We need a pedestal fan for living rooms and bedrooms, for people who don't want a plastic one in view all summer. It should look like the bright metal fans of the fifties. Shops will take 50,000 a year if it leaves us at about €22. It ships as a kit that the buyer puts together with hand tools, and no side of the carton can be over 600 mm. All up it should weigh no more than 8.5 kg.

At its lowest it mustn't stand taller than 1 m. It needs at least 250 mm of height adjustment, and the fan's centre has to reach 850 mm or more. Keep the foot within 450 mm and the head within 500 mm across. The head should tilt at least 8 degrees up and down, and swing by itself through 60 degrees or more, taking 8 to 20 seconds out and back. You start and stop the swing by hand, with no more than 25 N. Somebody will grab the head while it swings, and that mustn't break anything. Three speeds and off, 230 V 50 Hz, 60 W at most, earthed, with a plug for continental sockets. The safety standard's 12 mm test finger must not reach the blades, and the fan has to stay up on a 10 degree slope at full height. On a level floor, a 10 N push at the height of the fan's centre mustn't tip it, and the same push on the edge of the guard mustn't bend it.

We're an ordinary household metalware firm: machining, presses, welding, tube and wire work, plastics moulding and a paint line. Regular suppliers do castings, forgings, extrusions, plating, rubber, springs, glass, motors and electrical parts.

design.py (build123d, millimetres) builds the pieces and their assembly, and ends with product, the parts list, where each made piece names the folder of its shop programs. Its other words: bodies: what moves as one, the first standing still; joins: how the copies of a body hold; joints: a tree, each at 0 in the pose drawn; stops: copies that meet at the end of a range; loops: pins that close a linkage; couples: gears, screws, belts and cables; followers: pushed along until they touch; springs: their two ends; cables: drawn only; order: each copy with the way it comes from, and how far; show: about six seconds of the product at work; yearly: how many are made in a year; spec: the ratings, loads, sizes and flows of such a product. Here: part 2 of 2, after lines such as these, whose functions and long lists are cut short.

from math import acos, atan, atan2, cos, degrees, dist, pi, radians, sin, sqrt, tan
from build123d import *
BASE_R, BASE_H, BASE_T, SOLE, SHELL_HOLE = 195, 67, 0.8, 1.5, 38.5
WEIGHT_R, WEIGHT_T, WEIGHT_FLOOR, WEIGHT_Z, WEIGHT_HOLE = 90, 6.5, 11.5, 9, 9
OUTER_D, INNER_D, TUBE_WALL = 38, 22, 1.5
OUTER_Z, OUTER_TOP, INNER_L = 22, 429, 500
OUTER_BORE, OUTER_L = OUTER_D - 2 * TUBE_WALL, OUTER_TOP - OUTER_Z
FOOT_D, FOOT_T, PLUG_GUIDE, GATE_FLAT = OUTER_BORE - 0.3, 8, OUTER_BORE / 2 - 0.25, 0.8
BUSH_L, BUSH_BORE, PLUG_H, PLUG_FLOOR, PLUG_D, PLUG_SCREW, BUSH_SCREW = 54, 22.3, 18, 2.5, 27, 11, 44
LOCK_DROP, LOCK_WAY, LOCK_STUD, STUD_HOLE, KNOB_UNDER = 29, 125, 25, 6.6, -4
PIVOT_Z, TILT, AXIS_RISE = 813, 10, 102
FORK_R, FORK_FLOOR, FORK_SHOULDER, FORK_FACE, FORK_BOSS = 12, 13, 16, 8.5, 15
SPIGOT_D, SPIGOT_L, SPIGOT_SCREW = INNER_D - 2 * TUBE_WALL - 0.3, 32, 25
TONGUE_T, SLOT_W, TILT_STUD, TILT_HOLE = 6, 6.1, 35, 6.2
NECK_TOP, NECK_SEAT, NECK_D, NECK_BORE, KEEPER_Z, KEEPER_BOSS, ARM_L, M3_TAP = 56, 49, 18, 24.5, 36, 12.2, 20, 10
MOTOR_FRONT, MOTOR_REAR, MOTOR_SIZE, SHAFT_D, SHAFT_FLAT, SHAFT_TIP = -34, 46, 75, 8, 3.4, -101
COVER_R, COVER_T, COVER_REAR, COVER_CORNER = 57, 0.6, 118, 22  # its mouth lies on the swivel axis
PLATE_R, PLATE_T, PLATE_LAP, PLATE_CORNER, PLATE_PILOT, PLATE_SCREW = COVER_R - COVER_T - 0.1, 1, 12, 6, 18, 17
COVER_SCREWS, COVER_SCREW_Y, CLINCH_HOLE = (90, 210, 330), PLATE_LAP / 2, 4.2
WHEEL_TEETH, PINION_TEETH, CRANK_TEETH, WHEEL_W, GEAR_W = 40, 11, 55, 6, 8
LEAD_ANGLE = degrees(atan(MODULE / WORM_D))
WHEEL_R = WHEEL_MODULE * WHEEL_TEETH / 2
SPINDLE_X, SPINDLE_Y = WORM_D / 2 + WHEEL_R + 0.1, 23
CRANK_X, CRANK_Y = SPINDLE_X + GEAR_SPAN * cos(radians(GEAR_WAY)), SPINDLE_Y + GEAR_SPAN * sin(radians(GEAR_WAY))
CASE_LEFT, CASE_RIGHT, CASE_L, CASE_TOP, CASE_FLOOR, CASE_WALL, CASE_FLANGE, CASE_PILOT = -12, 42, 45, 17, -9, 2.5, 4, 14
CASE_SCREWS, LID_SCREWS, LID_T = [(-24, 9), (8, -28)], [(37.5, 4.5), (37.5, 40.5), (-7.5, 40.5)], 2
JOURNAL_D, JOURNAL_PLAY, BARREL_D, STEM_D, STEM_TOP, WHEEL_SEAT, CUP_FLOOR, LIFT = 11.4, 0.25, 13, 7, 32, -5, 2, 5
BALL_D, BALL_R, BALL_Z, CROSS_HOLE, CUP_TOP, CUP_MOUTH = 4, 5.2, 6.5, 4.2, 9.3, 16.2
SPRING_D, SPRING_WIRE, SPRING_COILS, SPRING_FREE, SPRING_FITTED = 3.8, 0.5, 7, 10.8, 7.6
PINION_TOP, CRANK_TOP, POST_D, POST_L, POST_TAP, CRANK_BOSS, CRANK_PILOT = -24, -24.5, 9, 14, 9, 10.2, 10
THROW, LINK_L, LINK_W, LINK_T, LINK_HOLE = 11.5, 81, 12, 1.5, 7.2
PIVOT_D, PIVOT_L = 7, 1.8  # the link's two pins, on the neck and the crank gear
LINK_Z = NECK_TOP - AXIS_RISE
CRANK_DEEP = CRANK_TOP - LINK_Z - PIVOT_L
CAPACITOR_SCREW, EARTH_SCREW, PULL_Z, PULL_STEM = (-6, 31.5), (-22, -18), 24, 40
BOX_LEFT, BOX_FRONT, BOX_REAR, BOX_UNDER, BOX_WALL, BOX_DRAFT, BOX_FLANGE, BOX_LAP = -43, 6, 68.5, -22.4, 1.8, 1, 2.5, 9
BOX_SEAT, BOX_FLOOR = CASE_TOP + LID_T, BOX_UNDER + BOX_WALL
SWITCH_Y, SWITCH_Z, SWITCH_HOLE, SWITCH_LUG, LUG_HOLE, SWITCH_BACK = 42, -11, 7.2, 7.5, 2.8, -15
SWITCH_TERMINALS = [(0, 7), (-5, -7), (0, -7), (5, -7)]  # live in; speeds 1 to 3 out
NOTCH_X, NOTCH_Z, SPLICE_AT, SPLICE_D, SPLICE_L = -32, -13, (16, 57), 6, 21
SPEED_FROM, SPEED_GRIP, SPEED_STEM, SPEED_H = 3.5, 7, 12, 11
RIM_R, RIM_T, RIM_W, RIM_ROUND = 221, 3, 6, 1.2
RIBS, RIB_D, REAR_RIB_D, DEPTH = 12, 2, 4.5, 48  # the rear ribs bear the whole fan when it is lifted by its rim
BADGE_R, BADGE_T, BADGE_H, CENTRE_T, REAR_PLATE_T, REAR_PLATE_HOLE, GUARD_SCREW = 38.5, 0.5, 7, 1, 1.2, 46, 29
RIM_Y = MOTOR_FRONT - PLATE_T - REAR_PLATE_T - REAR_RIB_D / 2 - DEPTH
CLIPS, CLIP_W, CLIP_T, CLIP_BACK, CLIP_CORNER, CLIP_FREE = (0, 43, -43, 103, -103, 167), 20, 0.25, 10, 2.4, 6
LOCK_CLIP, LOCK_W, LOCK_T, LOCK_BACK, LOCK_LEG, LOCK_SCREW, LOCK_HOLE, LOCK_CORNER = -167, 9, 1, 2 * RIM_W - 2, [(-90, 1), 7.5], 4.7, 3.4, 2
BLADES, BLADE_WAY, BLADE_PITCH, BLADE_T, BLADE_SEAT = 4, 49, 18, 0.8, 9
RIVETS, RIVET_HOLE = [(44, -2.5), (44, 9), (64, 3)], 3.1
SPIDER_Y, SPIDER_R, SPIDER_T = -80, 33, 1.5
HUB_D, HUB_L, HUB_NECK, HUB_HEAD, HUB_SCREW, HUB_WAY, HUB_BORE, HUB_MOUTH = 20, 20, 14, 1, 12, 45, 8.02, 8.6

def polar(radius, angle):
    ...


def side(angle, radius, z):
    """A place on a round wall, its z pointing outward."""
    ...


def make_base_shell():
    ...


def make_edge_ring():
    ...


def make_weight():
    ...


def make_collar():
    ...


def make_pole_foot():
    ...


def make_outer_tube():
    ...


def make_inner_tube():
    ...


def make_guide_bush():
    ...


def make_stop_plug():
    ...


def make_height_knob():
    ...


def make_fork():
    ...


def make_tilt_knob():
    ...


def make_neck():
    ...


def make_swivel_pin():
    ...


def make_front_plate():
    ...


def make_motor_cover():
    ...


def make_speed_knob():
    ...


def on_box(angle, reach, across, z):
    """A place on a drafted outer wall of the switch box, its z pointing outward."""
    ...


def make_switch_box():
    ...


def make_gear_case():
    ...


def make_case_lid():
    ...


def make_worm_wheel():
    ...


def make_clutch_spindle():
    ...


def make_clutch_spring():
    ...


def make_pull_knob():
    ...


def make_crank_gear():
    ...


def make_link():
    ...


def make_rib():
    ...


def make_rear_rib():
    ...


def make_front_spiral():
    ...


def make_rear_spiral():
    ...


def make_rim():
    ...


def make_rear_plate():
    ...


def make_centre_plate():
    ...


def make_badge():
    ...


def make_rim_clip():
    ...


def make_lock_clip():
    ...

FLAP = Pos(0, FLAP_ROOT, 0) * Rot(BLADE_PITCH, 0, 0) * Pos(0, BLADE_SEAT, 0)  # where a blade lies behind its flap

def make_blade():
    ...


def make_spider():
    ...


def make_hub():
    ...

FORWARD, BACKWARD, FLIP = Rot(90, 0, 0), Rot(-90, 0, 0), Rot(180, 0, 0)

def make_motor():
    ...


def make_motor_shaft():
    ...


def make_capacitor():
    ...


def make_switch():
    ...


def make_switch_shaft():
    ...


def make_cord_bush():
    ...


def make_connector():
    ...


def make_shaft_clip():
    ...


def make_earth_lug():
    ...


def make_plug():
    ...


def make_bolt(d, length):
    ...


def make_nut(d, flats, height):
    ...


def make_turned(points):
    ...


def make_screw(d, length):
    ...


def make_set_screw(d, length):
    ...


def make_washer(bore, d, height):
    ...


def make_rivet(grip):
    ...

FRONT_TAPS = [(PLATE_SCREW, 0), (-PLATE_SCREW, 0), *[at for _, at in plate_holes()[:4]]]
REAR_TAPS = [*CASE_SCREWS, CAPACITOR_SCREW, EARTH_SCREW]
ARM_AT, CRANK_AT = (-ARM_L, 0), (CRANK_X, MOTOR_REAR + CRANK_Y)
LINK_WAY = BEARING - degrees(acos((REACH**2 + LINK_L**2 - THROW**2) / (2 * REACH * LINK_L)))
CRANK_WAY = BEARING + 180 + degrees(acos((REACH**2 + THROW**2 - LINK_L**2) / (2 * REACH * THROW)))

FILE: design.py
INNER_Z = PIVOT_Z - FORK_SHOULDER - INNER_L
PLUG_Z = INNER_Z - PLUG_FLOOR
LOWEST, HIGHEST = OUTER_Z + FOOT_T - PLUG_Z, OUTER_TOP - BUSH_L - PLUG_H - PLUG_Z
PIVOT = Pos(0, 0, PIVOT_Z)

NECK = PIVOT * Rot(TILT, 0, 0)
HEAD = NECK * Pos(0, 0, AXIS_RISE)
CASE = HEAD * Pos(0, MOTOR_REAR, 0)
SPINDLE = CASE * Pos(SPINDLE_X, SPINDLE_Y, 0)
CRANK = CASE * Pos(CRANK_X, CRANK_Y, CRANK_TOP) * Rot(0, 0, CRANK_WAY)
LINK = HEAD * Pos(*ARM_AT, LINK_Z) * Rot(0, 0, LINK_WAY)
FACE = HEAD * Pos(0, MOTOR_FRONT, 0) * FORWARD
COVER = HEAD * Pos(0, COVER_REAR, 0) * FORWARD
CRANK_PIN = CRANK * Pos(THROW, 0, -CRANK_DEEP) * FLIP
SWITCH = CASE * on_box(180, -BOX_LEFT, -SWITCH_Y, SWITCH_Z)
CORD = CASE * on_box(90, BOX_REAR, 0, 0)
SPLICE = CASE * Pos(*SPLICE_AT, BOX_FLOOR)
EARTH = CASE * Pos(EARTH_SCREW[0], 0, EARTH_SCREW[1]) * BACKWARD * Rot(0, 0, 120)
COVER_PLACES = [COVER * side(angle, COVER_R, COVER_REAR - COVER_SCREW_Y) for angle in COVER_SCREWS]
GUARD = HEAD * Pos(0, RIM_Y, 0) * FORWARD
BASKET = GUARD * Rot(0, 180, 0)
SPIDER = HEAD * Pos(0, SPIDER_Y, 0) * FORWARD * Rot(0, 0, BLADE_WAY)
HUB = SPIDER * Location((0, 0, SPIDER_T), HUB_WAY) * FLIP  # its screw points between two blades, in front of the rear rim
LOCK = side(LOCK_WAY, 0, OUTER_TOP - LOCK_DROP)
CLAMP = PIVOT * side(0, FORK_FACE, 0)
BEHIND = 65  # the way that the cord leaves
PLUG = Pos(*polar(330, BEHIND), 18.4) * side(BEHIND + 180, 0, 0)
BLADE_PLACES = [SPIDER * Rot(0, 0, k * 360 / BLADES) * FLAP for k in range(BLADES)]


def on_rim(angle):
    """Clockwise from the top, seen from the front; x points forward and y outward."""
    return GUARD * Rot(0, 0, -angle) * Pos(0, RIM_R, 0) * Rot(0, -90, 0)


def on_rear(at, height):
    return CASE * Pos(at[0], height, at[1]) * BACKWARD


if __name__ == "__main__":
    rib, rear_rib, rim, blade, clip = make_rib(), make_rear_rib(), make_rim(), make_blade(), make_rim_clip()
    m3, m4, tapping, long_tapping = make_screw(3, 10), make_screw(4, 8), make_screw(2.9, 6.5), make_screw(2.9, 9.5)
    nut, rivet, ball, link_washer = make_nut(6, 10, 5.2), make_rivet(SPIDER_T + BLADE_T), Solid.make_sphere(BALL_D / 2), make_washer(3.2, 9, 0.8)
    clinch = make_turned([(1.5, -0.9), (CLINCH_HOLE / 2, -0.9), (CLINCH_HOLE / 2, 0), (3.15, 0), (3.15, 1.5), (1.5, 1.5)])
    countersunk = make_turned([(0, -10), (2, -10), (2, -2.48), (4.48, 0), (0, 0)])
    assembly = Compound(children=[
        Location() * make_base_shell(),  # Base shell-1
        Location() * make_edge_ring(),  # Edge ring-1
        Pos(0, 0, WEIGHT_Z) * make_weight(),  # Weight-1
        Pos(0, 0, WEIGHT_Z) * FLIP * make_washer(8.4, 24, 2),  # Base washer-1
        Pos(0, 0, WEIGHT_Z - 2) * FLIP * make_bolt(8, 25),  # Base bolt, thread lock-1
        Pos(0, 0, OUTER_Z) * make_pole_foot(),  # Pole foot-1
        Pos(0, 0, BASE_H) * make_collar(),  # Collar-1
        Location((0, 0, OUTER_Z), LOCK_WAY) * make_outer_tube(),  # Outer tube-1
        Location((0, 0, OUTER_TOP), LOCK_WAY) * make_guide_bush(),  # Guide bush-1
        side(LOCK_WAY, OUTER_D / 2, OUTER_TOP - BUSH_SCREW) * tapping,  # Bush screw-1
        LOCK * Pos(0, 0, sqrt(OUTER_BORE**2 - 10**2) / 2 - 5.2) * nut,  # Clamp nut-1
        LOCK * Pos(0, 0, INNER_D / 2 + LOCK_STUD) * make_bolt(6, LOCK_STUD),  # Height stud-1
        LOCK * Pos(0, 0, INNER_D / 2 + LOCK_STUD) * make_height_knob(),  # Height knob-1
        Pos(0, 0, INNER_Z) * make_inner_tube(),  # Inner tube-1
        Pos(0, 0, PLUG_Z) * make_stop_plug(),  # Stop plug-1
        side(90, PLUG_D / 2, PLUG_Z + PLUG_SCREW) * tapping,  # Plug screw-1
        PIVOT * make_fork(),  # Fork-1
        side(90, INNER_D / 2, INNER_Z + INNER_L - SPIGOT_SCREW) * make_screw(4, 20),  # Fork screw, thread lock-1
        CLAMP * make_washer(6.4, 12, 1.6),  # Tilt washer-1
        CLAMP * Pos(0, 0, 12) * make_bolt(6, TILT_STUD),  # Tilt stud-1
        CLAMP * Pos(0, 0, 12) * make_tilt_knob(),  # Tilt knob-1
        NECK * make_neck(),  # Neck-1
        NECK * side(90, KEEPER_BOSS, KEEPER_Z) * make_turned([(0, -8), (1.25, -8), (1.25, -6), (2, -6), (2, 0), (0, 0)]),  # Keeper screw, thread lock-1
        NECK * Pos(0, 0, NECK_SEAT) * make_swivel_pin(),  # Swivel pin-1
        HEAD * make_motor(),  # Motor-1
        HEAD * BACKWARD * make_motor_shaft(),  # Motor shaft-1
        CASE * make_gear_case(),  # Gear case-1
        *[on_rear(at, CASE_FLANGE) * countersunk for at in CASE_SCREWS],  # Case screw, thread lock
        SPINDLE * make_worm_wheel(),  # Worm wheel-1
        SPINDLE * make_clutch_spindle(),  # Clutch spindle-1
        SPINDLE * side(0, -SPRING_FITTED / 2, BALL_Z) * make_clutch_spring(),  # Clutch spring-1
        *[SPINDLE * Pos(x, 0, BALL_Z) * ball for x in (BALL_R, -BALL_R)],  # Clutch ball
        CASE * Pos(0, 0, CASE_TOP) * make_case_lid(),  # Case lid-1
        CASE * make_switch_box(),  # Switch box-1
        *[CASE * Pos(*at, BOX_SEAT + over) * m3 for at, over in zip(LID_SCREWS, (0, BOX_FLANGE, BOX_FLANGE))],  # Lid screw
        SPINDLE * Pos(0, 0, PULL_Z) * make_pull_knob(),  # Pull knob-1
        SPINDLE * Pos(0, 0, STEM_TOP + 2) * long_tapping,  # Knob screw-1
        CRANK * make_crank_gear(),  # Crank gear-1
        CRANK * Pos(0, 0, -POST_L - 0.2) * FLIP * make_washer(4.3, 12, 1),  # Crank washer-1
        CRANK * Pos(0, 0, -POST_L - 1.2) * FLIP * m4,  # Crank screw, thread lock-1
        LINK * Pos(0, 0, (PIVOT_L - LINK_T) / 2) * make_link(),  # Link-1
        *[place * Pos(0, 0, PIVOT_L) * link_washer for place in (LINK, CRANK_PIN)],  # Link washer
        LINK * Pos(0, 0, PIVOT_L + 0.8) * m3,  # Pivot screw, thread lock-1
        CRANK_PIN * Pos(0, 0, PIVOT_L + 0.8) * long_tapping,  # Crank pin screw-1
        on_rear(CAPACITOR_SCREW, 0) * make_capacitor(),  # Capacitor-1
        on_rear(CAPACITOR_SCREW, 2) * m4,  # Capacitor screw-1
        EARTH * make_earth_lug(),  # Earth lug-1
        EARTH * Pos(0, 0, 0.8) * m4,  # Earth screw-1
        FACE * make_front_plate(),  # Front plate-1
        *[FACE * Pos(*at, PLATE_T) * m4 for at in FRONT_TAPS[:2]],  # Plate screw, thread lock
        COVER * make_motor_cover(),  # Motor cover-1
        *[place * Pos(0, 0, PLATE_R - PLATE_T - COVER_R - 0.05) * FLIP * clinch for place in COVER_PLACES],  # Cover nut
        *[place * m3 for place in COVER_PLACES],  # Cover screw
        SWITCH * make_switch(),  # Switch-1
        SWITCH * make_switch_shaft(),  # Switch shaft-1
        SWITCH * make_nut(7, 10, 2),  # Switch nut-1
        SWITCH * Pos(0, 0, SPEED_FROM) * make_speed_knob(),  # Speed knob-1
        CORD * make_cord_bush(),  # Cord bush-1
        SPLICE * make_connector(),  # Neutral connector-1
        PLUG * make_plug(),  # Mains plug-1
        FACE * Pos(0, 0, PLATE_T) * make_rear_plate(),  # Rear plate-1
        *[FACE * Pos(*at, PLATE_T + REAR_PLATE_T) * m4 for at in FRONT_TAPS[2:]],  # Guard screw, thread lock

        *[BASKET * Rot(0, 0, k * 360 / RIBS) * rear_rib for k in range(RIBS)],  # Rear rib

        *[GUARD * Rot(0, 0, k * 360 / RIBS) * rib for k in range(RIBS)],  # Rib
        *[half * rim for half in (BASKET, GUARD)],  # Rim
        BASKET * make_rear_spiral(),  # Rear spiral-1
        GUARD * make_front_spiral(),  # Front spiral-1
        GUARD * Pos(0, 0, DEPTH + RIB_D / 2) * make_centre_plate(),  # Centre plate-1
        GUARD * Location((0, 0, DEPTH + RIB_D / 2), 180 / RIBS) * make_badge(),  # Badge-1
        *[on_rim(angle) * clip for angle in CLIPS],  # Rim clip
        on_rim(LOCK_CLIP) * make_lock_clip(),  # Lock clip-1
        on_rim(LOCK_CLIP) * Pos(0, -LOCK_SCREW, 0) * side(0, RIM_W + LOCK_T, 0) * make_screw(3, 20),  # Rim screw-1
        on_rim(LOCK_CLIP) * Pos(0, -LOCK_SCREW, 0) * side(180, RIM_W + LOCK_T, 0) * make_nut(3, 5.5, 4),  # Rim nut-1
        HUB * Pos(0, 0, SPIDER_T + HUB_HEAD) * make_shaft_clip(),  # Shaft clip-1
        HUB * make_hub(),  # Hub-1
        HUB * side(0, SHAFT_FLAT + 6, -HUB_SCREW) * make_set_screw(5, 6),  # Set screw, thread lock-1
        SPIDER * make_spider(),  # Spider-1
        *[place * blade for place in BLADE_PLACES],  # Blade
        *[place * Pos(*at, SPIDER_T) * rivet for place in BLADE_PLACES for at in RIVETS],  # Rivet
    ])


def spot(place, *at):
    return list((place * Pos(*at or (0, 0, 0))).position)


def way(place, *along):
    return list(Vector(spot(place, *along or (0, 0, 1))) - place.position)


def each(name, last, first=1):
    return [f"{name}-{k}" for k in range(first, last + 1)]


def one(*names):
    return [f"{name}-1" for name in names]


def made(folder, material, finish, **more):
    return {"folder": folder, "material": material, "finish": finish, **more}


def joint(name, kind, on, moves, place, **more):
    return {"name": name, "type": kind, "on": on, "moves": moves, "at": spot(place), "axis": way(place), **more}


def put(copies, place, travel, *along, **more):
    """A step of assembly: the copies come in along the place's z, or along another way in it."""
    return {"put": copies if isinstance(copies, list) else [copies], "from": way(place, *along), "travel": travel, **more}


def basket(name, place, copies, *more):
    plate, *ribs, rim, spiral = copies
    return {"group": name, "steps": [{"put": [plate]}, put(ribs, place, 20, 0, 0, -1), put(rim, place, 20, 0, 0, -1), put(spiral, place, 60), *more]}


def lead(colour, *through):
    """A wire in the head, through places and the ways that it runs there."""
    return {"d": 2, "finish": f"{colour} plastic", "through": [["head", spot(place, *at), way(place, *along)] for place, at, along in through]}


FLOOR, DOWN, AHEAD = Location(), (0, 0, -1), (0, -1, 0)
DC01, S235, C10C = "steel DC01", "mild steel S235", "cold-heading steel C10C"
MOTOR = "capacitor fan motor 230 V 50 W, 3 speeds to 1200 rpm, with thermal fuse and worm shaft"
ROTARY = "rotary switch 250 V 3 A, off and 3 speeds, with detents"
SHAFT = HEAD * BACKWARD
REAR_GUARD = ["Rear plate-1", *each("Rear rib", RIBS), "Rim-1", "Rear spiral-1"]
FRONT_GUARD = ["Centre plate-1", *each("Rib", RIBS), "Rim-2", "Front spiral-1"]
RIVETED = len(RIVETS)

product = {
    "name": "Chrome pedestal fan",
    "yearly": 50000,
    "pieces": {
        "Base shell": made("base_shell", DC01, "chrome"),
        "Edge ring": made("edge_ring", "rubber EPDM", "black rubber"),
        "Weight": made("weight", "cast iron", "black paint"),
        "Pole foot": made("pole_foot", S235, "chrome"),
        "Collar": made("collar", S235, "chrome"),
        "Outer tube": made("outer_tube", S235, "chrome"),
        "Inner tube": made("inner_tube", S235, "chrome"),
        "Guide bush": made("guide_bush", "PP", "black plastic"),
        "Stop plug": made("stop_plug", "PP", "black plastic"),
        "Height knob": made("height_knob", "PP", "black plastic"),
        "Fork": made("fork", "aluminium A380", "black paint", threads=[{"male": False, "d": 6, "pitch": 1, "from": [-SLOT_W / 2, 0, 0], "to": [-FORK_BOSS, 0, 0]}]),
        "Tilt knob": made("tilt_knob", "PA6-GF30", "black plastic"),
        "Neck": made("neck", "zinc", "chrome"),
        "Swivel pin": made("swivel_pin", C10C, "zinc steel"),
        "Gear case": made("gear_case", "zinc", "zinc"),
        "Case lid": made("case_lid", "PA6 V0", "white plastic"),
        "Worm wheel": made("worm_wheel", "acetal (POM)", "white plastic"),
        "Clutch spindle": made("clutch_spindle", "PA6", "white plastic"),
        "Clutch spring": made("clutch_spring", "spring steel", "steel"),
        "Pull knob": made("pull_knob", "ABS", "chrome"),
        "Crank gear": made("crank_gear", "acetal (POM)", "white plastic"),
        "Link": made("link", DC01, "zinc steel"),
        "Switch box": made("switch_box", "PA6 V0", "white plastic"),
        "Front plate": made("front_plate", DC01, "chrome"),
        "Motor cover": made("motor_cover", DC01, "chrome"),
        "Speed knob": made("speed_knob", "ABS", "black plastic"),
        "Rear plate": made("rear_plate", DC01, "chrome"),
        "Rear rib": made("rear_rib", "structural steel S355", "chrome"),
        "Rib": made("rib", S235, "chrome"),
        "Rim": made("rim", S235, "chrome"),
        "Rear spiral": made("rear_spiral", S235, "chrome"),
        "Front spiral": made("front_spiral", S235, "chrome"),
        "Centre plate": made("centre_plate", DC01, "chrome"),
        "Badge": made("badge", DC01, "chrome", set=True),
        "Rim clip": made("rim_clip", "stainless spring steel 301", "stainless steel", flexible=True),
        "Lock clip": made("lock_clip", DC01, "chrome"),
        "Hub": made("hub", S235, "zinc steel", set=True),
        "Spider": made("spider", DC01, "chrome"),
        "Blade": made("blade", "aluminium 5052-H32", "aluminium"),
        "Motor": {"bought": MOTOR, "material": "steel", "finish": "zinc steel", "grams": 1250, "threads": [
            {"male": False, "d": 4, "pitch": 0.7, "from": [x, y, z], "to": [x, y + deep, z]}
            for taps, y, deep in ((FRONT_TAPS, MOTOR_FRONT, 10), (REAR_TAPS, MOTOR_REAR, -10)) for x, z in taps]},
        "Motor shaft": {"bought": MOTOR, "material": "steel", "finish": "steel", "grams": 58},
        "Capacitor": {"bought": "motor run capacitor CBB61 1.5 uF 450 V", "material": "PBT-GF30 V0", "finish": "black plastic", "grams": 18},
        "Switch": {"bought": ROTARY, "material": "PA6-GF30 V0", "finish": "black plastic", "grams": 12,
                   "threads": [{"male": True, "d": 7, "pitch": 0.75, "from": [0, 0, -1.5], "to": [0, 0, 3]}]},
        "Switch shaft": {"bought": ROTARY, "material": "PA6-GF30 V0", "finish": "black plastic", "grams": 1},
        "Switch nut": {"bought": "panel nut M7 x 0.75", "material": "brass", "finish": "nickel", "grams": 1,
                       "threads": [{"male": False, "d": 7, "pitch": 0.75, "from": [0, 0, 0], "to": [0, 0, 2]}]},
        "Cord bush": {"bought": "strain-relief grommet 5P-4, double-D cord grip for 6.4 mm cord", "material": "PA6", "finish": "black plastic", "grams": 2},
        "Neutral connector": {"bought": "insulated closed-end crimp connector CE-2, 300 V", "material": "PA6", "finish": "white plastic", "grams": 1},
        "Earth lug": {"bought": "earth ring terminal M4, toothed", "material": "brass", "finish": "tin", "grams": 1},
        "Keeper screw, thread lock": {"bought": "dog-point set screw ISO 4028 M4x8", "material": "steel", "finish": "blackened steel", "grams": 0.6,
                                      "threads": [{"male": True, "d": 4, "pitch": 0.7, "from": [0, 0, 0], "to": [0, 0, -6]}]},  # set a quarter turn off the groove's floor
        **{name: {"bought": f"large washer ISO 7093, {size}", "material": "steel", "finish": "zinc steel", "grams": grams} for name, size, grams in (
            ("Base washer", "8.4 x 24 x 2", 6), ("Crank washer", "4.3 x 12 x 1", 0.8), ("Link washer", "3.2 x 9 x 0.8", 0.4))},
        "Mains plug": {"bought": "mains plug CEE 7/7 250 V on 1.6 m of cord 3 x 0.75", "material": "PVC", "finish": "black plastic", "grams": 45},
        **{name: {"bought": size} for size, names in {
            "ISO4017 M8x25": ["Base bolt, thread lock"], "DIN6799 7": ["Shaft clip"], "ISO4032 M6": ["Clamp nut"], "ISO7089 M6": ["Tilt washer"],
            f"ISO4017 M6x{LOCK_STUD}": ["Height stud"], f"ISO4017 M6x{TILT_STUD}": ["Tilt stud"], "ISO10642 M4x10": ["Case screw, thread lock"],
            "ISO7045 M4x20": ["Fork screw, thread lock"], "ISO7045 M4x8": ["Crank screw, thread lock", "Capacitor screw", "Earth screw", "Plate screw, thread lock", "Guard screw, thread lock"],
            "TAPPING 2.9x6.5": ["Bush screw", "Plug screw"], "TAPPING 2.9x9.5": ["Crank pin screw", "Knob screw"],
            "BALL 4": ["Clutch ball"], "ISO7045 M3x20": ["Rim screw"], "ISO10511 M3": ["Rim nut"], "ISO4026 M5x6": ["Set screw, thread lock"],
            "ISO7045 M3x10": ["Lid screw", "Cover screw", "Pivot screw, thread lock"], "CLINCH M3": ["Cover nut"], "RIVET 3x2.3": ["Rivet"]}.items() for name in names},
    },
    "bodies": {
        "stand": one("Base shell", "Edge ring", "Weight", "Outer tube"),
        "height knob": one("Height stud", "Height knob"),
        "pole": one("Inner tube", "Stop plug", "Plug screw", "Fork", "Fork screw, thread lock", "Tilt washer"),
        "tilt knob": one("Tilt stud", "Tilt knob"),
        "neck": one("Neck", "Keeper screw, thread lock", "Link washer", "Pivot screw, thread lock"),
        "head": [*one("Motor", "Swivel pin", "Gear case", "Case lid", "Crank washer", "Crank screw, thread lock", "Capacitor", "Capacitor screw",
                      "Earth lug", "Earth screw", "Switch box", "Switch", "Switch nut", "Cord bush", "Neutral connector",
                      "Front plate", "Motor cover", "Badge", "Lock clip", "Rim screw", "Rim nut"),
                 *each("Case screw, thread lock", 2), *each("Lid screw", 3), *each("Plate screw, thread lock", 2), *each("Cover nut", 3), *each("Cover screw", 3),
                 *each("Guard screw, thread lock", 4), *REAR_GUARD, *FRONT_GUARD, *each("Rim clip", len(CLIPS))],
        "impeller": [*one("Motor shaft", "Shaft clip", "Hub", "Set screw, thread lock", "Spider"), *each("Blade", BLADES), *each("Rivet", BLADES * RIVETED)],
        "wheel": one("Worm wheel"),
        "spindle": [*one("Clutch spindle", "Pull knob", "Knob screw", "Clutch spring")],
        "right ball": ["Clutch ball-1"],
        "left ball": ["Clutch ball-2"],
        "crank": ["Crank gear-1", "Link washer-2", "Crank pin screw-1"],
        "link": one("Link"),
        "speed knob": one("Switch shaft", "Speed knob"),
    },
    "joins": [
        ["Edge ring-1", "Base shell-1", "press"], ["Swivel pin-1", "Motor-1", "press"],
        ["Pole foot-1", "Outer tube-1", "weld"], ["Collar-1", "Outer tube-1", "weld"],  # TIG; the beads are not drawn
        ["Height knob-1", "Height stud-1", "overmould"], ["Tilt knob-1", "Tilt stud-1", "overmould"],
        ["Cord bush-1", "Switch box-1", "snap"], ["Neutral connector-1", "Switch box-1", "press"], ["Speed knob-1", "Switch shaft-1", "press"],
        ["Hub-1", "Spider-1", "stake"], ["Badge-1", "Centre plate-1", "stake"], *[[nut, "Front plate-1", "press"] for nut in each("Cover nut", 3)],
        *[[rib, other, "weld"] for plate, *ribs, rim, spiral in (REAR_GUARD, FRONT_GUARD) for rib in ribs for other in (plate, rim, spiral)],  # resistance welds
        *[[clip, rim, "snap"] for clip in each("Rim clip", len(CLIPS)) for rim in each("Rim", 2)],
    ],
    "joints": [
        # Both lock knobs can be screwed right out; their ranges only free the clamps
        joint("height lock", "screw", "stand", "height knob", LOCK, pitch=1, range=[0, 360]),
        # While it is free, the round pole can also be turned
        joint("height", "slide", "stand", "pole", FLOOR, range=[LOWEST, HIGHEST], after={"height lock": 360}, holds_by=one("Height stud", "Inner tube")),
        joint("tilt lock", "screw", "pole", "tilt knob", CLAMP, pitch=1, range=[0, 180]),
        joint("tilt", "hinge", "pole", "neck", PIVOT * side(180, 0, 0), range=[0, 2 * TILT], after={"tilt lock": 180}, holds_by=one("Fork", "Neck")),
        joint("swing", "hinge", "neck", "head", HEAD),
        joint("spin", "hinge", "head", "impeller", SHAFT),
        joint("wheel", "hinge", "head", "wheel", SPINDLE),
        # The spindle turns with the wheel only while it is down and under 0.15 N m. Lifted, the lid's sleeve holds it up and still
        joint("clutch", "slide", "wheel", "spindle", SPINDLE, range=[0, LIFT], holds_by=one("Clutch ball", "Worm wheel")),
        joint("right ball", "slide", "spindle", "right ball", SPINDLE * side(0, BALL_R, BALL_Z), range=[-0.6, 1.1]),
        joint("left ball", "slide", "spindle", "left ball", SPINDLE * side(180, BALL_R, BALL_Z), range=[-0.6, 1.1]),
        joint("crank", "hinge", "head", "crank", CRANK),
        joint("link", "hinge", "neck", "link", LINK),
        joint("speed", "hinge", "head", "speed knob", SWITCH, range=[0, 135], holds_by=one("Switch", "Switch shaft")),
    ],
    "stops": [{"joint": "height", "at": LOWEST, "between": one("Stop plug", "Pole foot")},
              {"joint": "height", "at": HIGHEST, "between": one("Stop plug", "Guide bush")},
              *[{"joint": "tilt", "at": at, "between": one("Neck", "Fork")} for at in (0, 2 * TILT)],
              {"joint": "clutch", "at": 0, "between": one("Clutch spindle", "Worm wheel")},
              {"joint": "clutch", "at": LIFT, "between": one("Clutch spindle", "Case lid")}],
    "loops": [{"between": ["link", "crank"], "at": spot(LINK, LINK_L, 0, 0), "axis": way(LINK)}],
    "couples": [{"follows": "wheel", "drive": "spin", "ratio": 1 / WHEEL_TEETH, "between": one("Worm wheel", "Motor shaft")},
                {"follows": "crank", "drive": "wheel", "ratio": -PINION_TEETH / CRANK_TEETH, "between": one("Crank gear", "Clutch spindle")}],
    "followers": [{"joint": name, "between": [ball, "Worm wheel-1", "Case lid-1"], "toward": 1} for name, ball in zip(("right ball", "left ball"), each("Clutch ball", 2))],
    "springs": [{"copy": "Clutch spring-1", "from": ["left ball", spot(SPINDLE, -SPRING_FITTED / 2, 0, BALL_Z)],
                 "to": ["right ball", spot(SPINDLE, SPRING_FITTED / 2, 0, BALL_Z)]}],
    "cables": [
        {"d": 6.3, "finish": "black rubber", "through": [  # the mains cord hangs free behind the pole
            ["head", spot(CORD, 0, 0, -7), way(CORD)], ["head", spot(CORD, 0, 0, 20), way(CORD)], ["head", spot(CORD, 50, -15, 52), way(CORD, 1, -0.3, 0)],
            ["pole", [*polar(130, BEHIND), 700], DOWN], ["stand", [*polar(130, BEHIND), 130], DOWN], ["stand", [*polar(205, BEHIND), 16], [*polar(1, BEHIND), -0.2]],
            ["stand", spot(PLUG, 0, 0, 50), way(PLUG, *DOWN)]]},
        lead("brown", (CORD, (1.3, 0.8, -7), DOWN), (CASE, (-10, 54, -7), (-1, -0.4, -0.3)), (SWITCH, (*SWITCH_TERMINALS[0], SWITCH_BACK), (0, 0, 1))),  # live
        *[lead(colour, (SWITCH, (*at, SWITCH_BACK), DOWN), (CASE, (-20, 29, SWITCH_Z - at[0]), AHEAD), *[(CASE, (NOTCH_X, y, -2 - at[0] / 2), AHEAD) for y in (10, 0)])
          for colour, at in zip(("red", "white", "black"), SWITCH_TERMINALS[1:])],  # the winding's three taps
        lead("blue", (CORD, (0, -1.5, -7), DOWN), (CASE, (9, 56, 7), (1, 0, 0.3)), (SPLICE, (-1.2, 0, SPLICE_L), DOWN), (SPLICE, (-1.2, 0, 13), DOWN)),  # neutral
        lead("blue", (SPLICE, (1.2, 0, 13), (0, 0, 1)), (SPLICE, (1.2, 0, SPLICE_L), (0, 0, 1)), (CASE, (6, 55, 12), (-1, 0, 0)), (CASE, (-23, 42, 10), AHEAD),
             *[(CASE, (NOTCH_X - 1, y, 4), AHEAD) for y in (10, 0)]),  # neutral, on to the motor
        lead("green-yellow", (CORD, (-1.3, 0.8, -7), DOWN), (CASE, (-12, 55, 3), (-1, -0.2, 0)), (CASE, (-30, 38, 3), (-0.3, -1, 0)),
             (CASE, (NOTCH_X - 2.5, 8, -8), AHEAD), (EARTH, (0, 13, 1.8), (0, -1, 0))),  # earth
        *[lead("grey", (on_rear(CAPACITOR_SCREW, 0), (-7, -8, height), (1, 0, 0)), (CASE, (x, 0, 28), AHEAD)) for x, height in ((5, 20), (9, 28))],  # capacitor
    ],
    # The two lock knobs are moulded round their studs, not pushed on. The cover is threaded on the cord before this is wired, and slides along it
    "order": [
        {"put": one("Base shell")}, put("Edge ring-1", FLOOR, 10, *DOWN),
        {"group": "outer pole", "steps": [{"put": one("Outer tube")}, put("Pole foot-1", FLOOR, 10, *DOWN), put("Collar-1", FLOOR, 60, *DOWN)]},
        put("@outer pole", FLOOR, 60), put("Weight-1", FLOOR, 70, *DOWN), put("Base washer-1", FLOOR, 20, *DOWN), put("Base bolt, thread lock-1", FLOOR, 30, *DOWN),
        {"group": "inner pole", "steps": [
            {"put": one("Inner tube")}, put("Guide bush-1", FLOOR, 150, *DOWN), put("Clamp nut-1", LOCK, 15), put("Stop plug-1", FLOOR, 25, *DOWN),
            put("Plug screw-1", FLOOR, 15, 0, 1, 0), put("Fork-1", FLOOR, 40), put("Fork screw, thread lock-1", FLOOR, 15, 0, 1, 0)]},
        put("@inner pole", FLOOR, 150), put("Bush screw-1", LOCK, 15),
        {"group": "height screw", "steps": [{"put": one("Height stud")}, put("Height knob-1", LOCK, 15)]}, put("@height screw", LOCK, 20),
        {"group": "head", "steps": [
            {"put": one("Motor", "Motor shaft")}, put("Swivel pin-1", HEAD, 25, *DOWN), put("Gear case-1", SHAFT, 45), put(each("Case screw, thread lock", 2), SHAFT, 55),
            put("Earth lug-1", SHAFT, 60), put("Earth screw-1", SHAFT, 70),
            put("Worm wheel-1", SPINDLE, 30, lead=2 * pi * WHEEL_R / tan(radians(LEAD_ANGLE)), at=spot(SPINDLE)),
            {"group": "clutch", "steps": [{"put": one("Clutch spindle")}, put("Clutch spring-1", SPINDLE, 15, 1, 0, 0),
                                          put("Clutch ball-1", SPINDLE, 8, 1, 0, 0), put("Clutch ball-2", SPINDLE, 8, -1, 0, 0)]},
            put("@clutch", SPINDLE, 75), put("Case lid-1", SPINDLE, 30),
            {"group": "switch box", "steps": [
                {"put": one("Switch box")}, {"put": one("Switch", "Switch shaft"), "path": [way(SWITCH, 0, 0, -12.5), way(CASE, 0, 0, 45)]},
                put("Switch nut-1", SWITCH, 15), put("Cord bush-1", CORD, 15), put("Neutral connector-1", SPLICE, 45)]},
            put("@switch box", SPINDLE, 70), put(each("Lid screw", 3), SPINDLE, 25), put("Capacitor-1", SHAFT, 75), put("Capacitor screw-1", SHAFT, 75),
            put("Crank gear-1", CRANK, 30, *DOWN), put("Crank washer-1", CRANK, 20, *DOWN), put("Crank screw, thread lock-1", CRANK, 25, *DOWN),
            {"group": "neck", "steps": [{"put": one("Neck")}, put("Link-1", LINK, 10), put("Link washer-1", LINK, 10), put("Pivot screw, thread lock-1", LINK, 15)]},
            put("@neck", HEAD, 40, *DOWN), put("Keeper screw, thread lock-1", SHAFT, 15), put("Link washer-2", CRANK_PIN, 10), put("Crank pin screw-1", CRANK_PIN, 15),
            {"group": "front", "steps": [{"put": one("Front plate")}, *[put(nut, place, 10, *DOWN) for nut, place in zip(each("Cover nut", 3), COVER_PLACES)]]},
            put("@front", FACE, 120), put(each("Plate screw, thread lock", 2), FACE, 70), put("Shaft clip-1", HUB, 15, -1, 0, 0),
            put("Motor cover-1", SHAFT, 140), *[put(screw, place, 15) for screw, place in zip(each("Cover screw", 3), COVER_PLACES)],
            put("Speed knob-1", SWITCH, 20), put("Pull knob-1", SPINDLE, 40), put("Knob screw-1", SPINDLE, 55)]},
        put("@head", FLOOR, 40), put("Tilt washer-1", CLAMP, 10),
        {"group": "tilt screw", "steps": [{"put": one("Tilt stud")}, put("Tilt knob-1", CLAMP, 20)]}, put("@tilt screw", CLAMP, 35),
        basket("rear guard", BASKET, REAR_GUARD), put("@rear guard", GUARD, 70), put(each("Guard screw, thread lock", 4), GUARD, 70),
        {"group": "impeller", "steps": [
            {"put": one("Spider")}, put("Hub-1", HUB, 10, *DOWN), put("Set screw, thread lock-1", HUB, 15, 1, 0, 0),
            *[step for k, place in enumerate(BLADE_PLACES) for step in (
                put(f"Blade-{k + 1}", place, 10, *DOWN), put(each("Rivet", RIVETED * (k + 1), RIVETED * k + 1), place, 10))]]},
        put("@impeller", GUARD, 40),
        basket("front guard", GUARD, FRONT_GUARD, put("Badge-1", GUARD, 10)), put("@front guard", GUARD, 30),
        *[put(clip, on_rim(angle), 15, 0, 1, 0) for clip, angle in zip([*each("Rim clip", len(CLIPS)), "Lock clip-1"], [*CLIPS, LOCK_CLIP])],
        put("Rim screw-1", GUARD, 25), put("Rim nut-1", BASKET, 10), put("Mains plug-1", FLOOR, 40),
    ],
    "show": [{"move": {"speed": 135}, "seconds": 0.5},
             {"move": {"spin": 360 * WHEEL_TEETH * CRANK_TEETH / PINION_TEETH}, "seconds": 5, "steady": True},
             {"move": {"tilt lock": 180, "height lock": 360}, "seconds": 0.4},
             {"move": {"clutch": LIFT, "tilt": 2 * TILT, "height": -200}, "seconds": 1.2},
             {"move": {"tilt lock": 0, "height lock": 0}, "seconds": 0.4}],
    "spec": {"volts": 230, "watts": 50, "rpm": 1200, "grams": 7600, "size": [445, None, None],
             "loads": [{"joint": "wheel", "newton_metres": 0.15}]},  # the ball clutch slips there
}
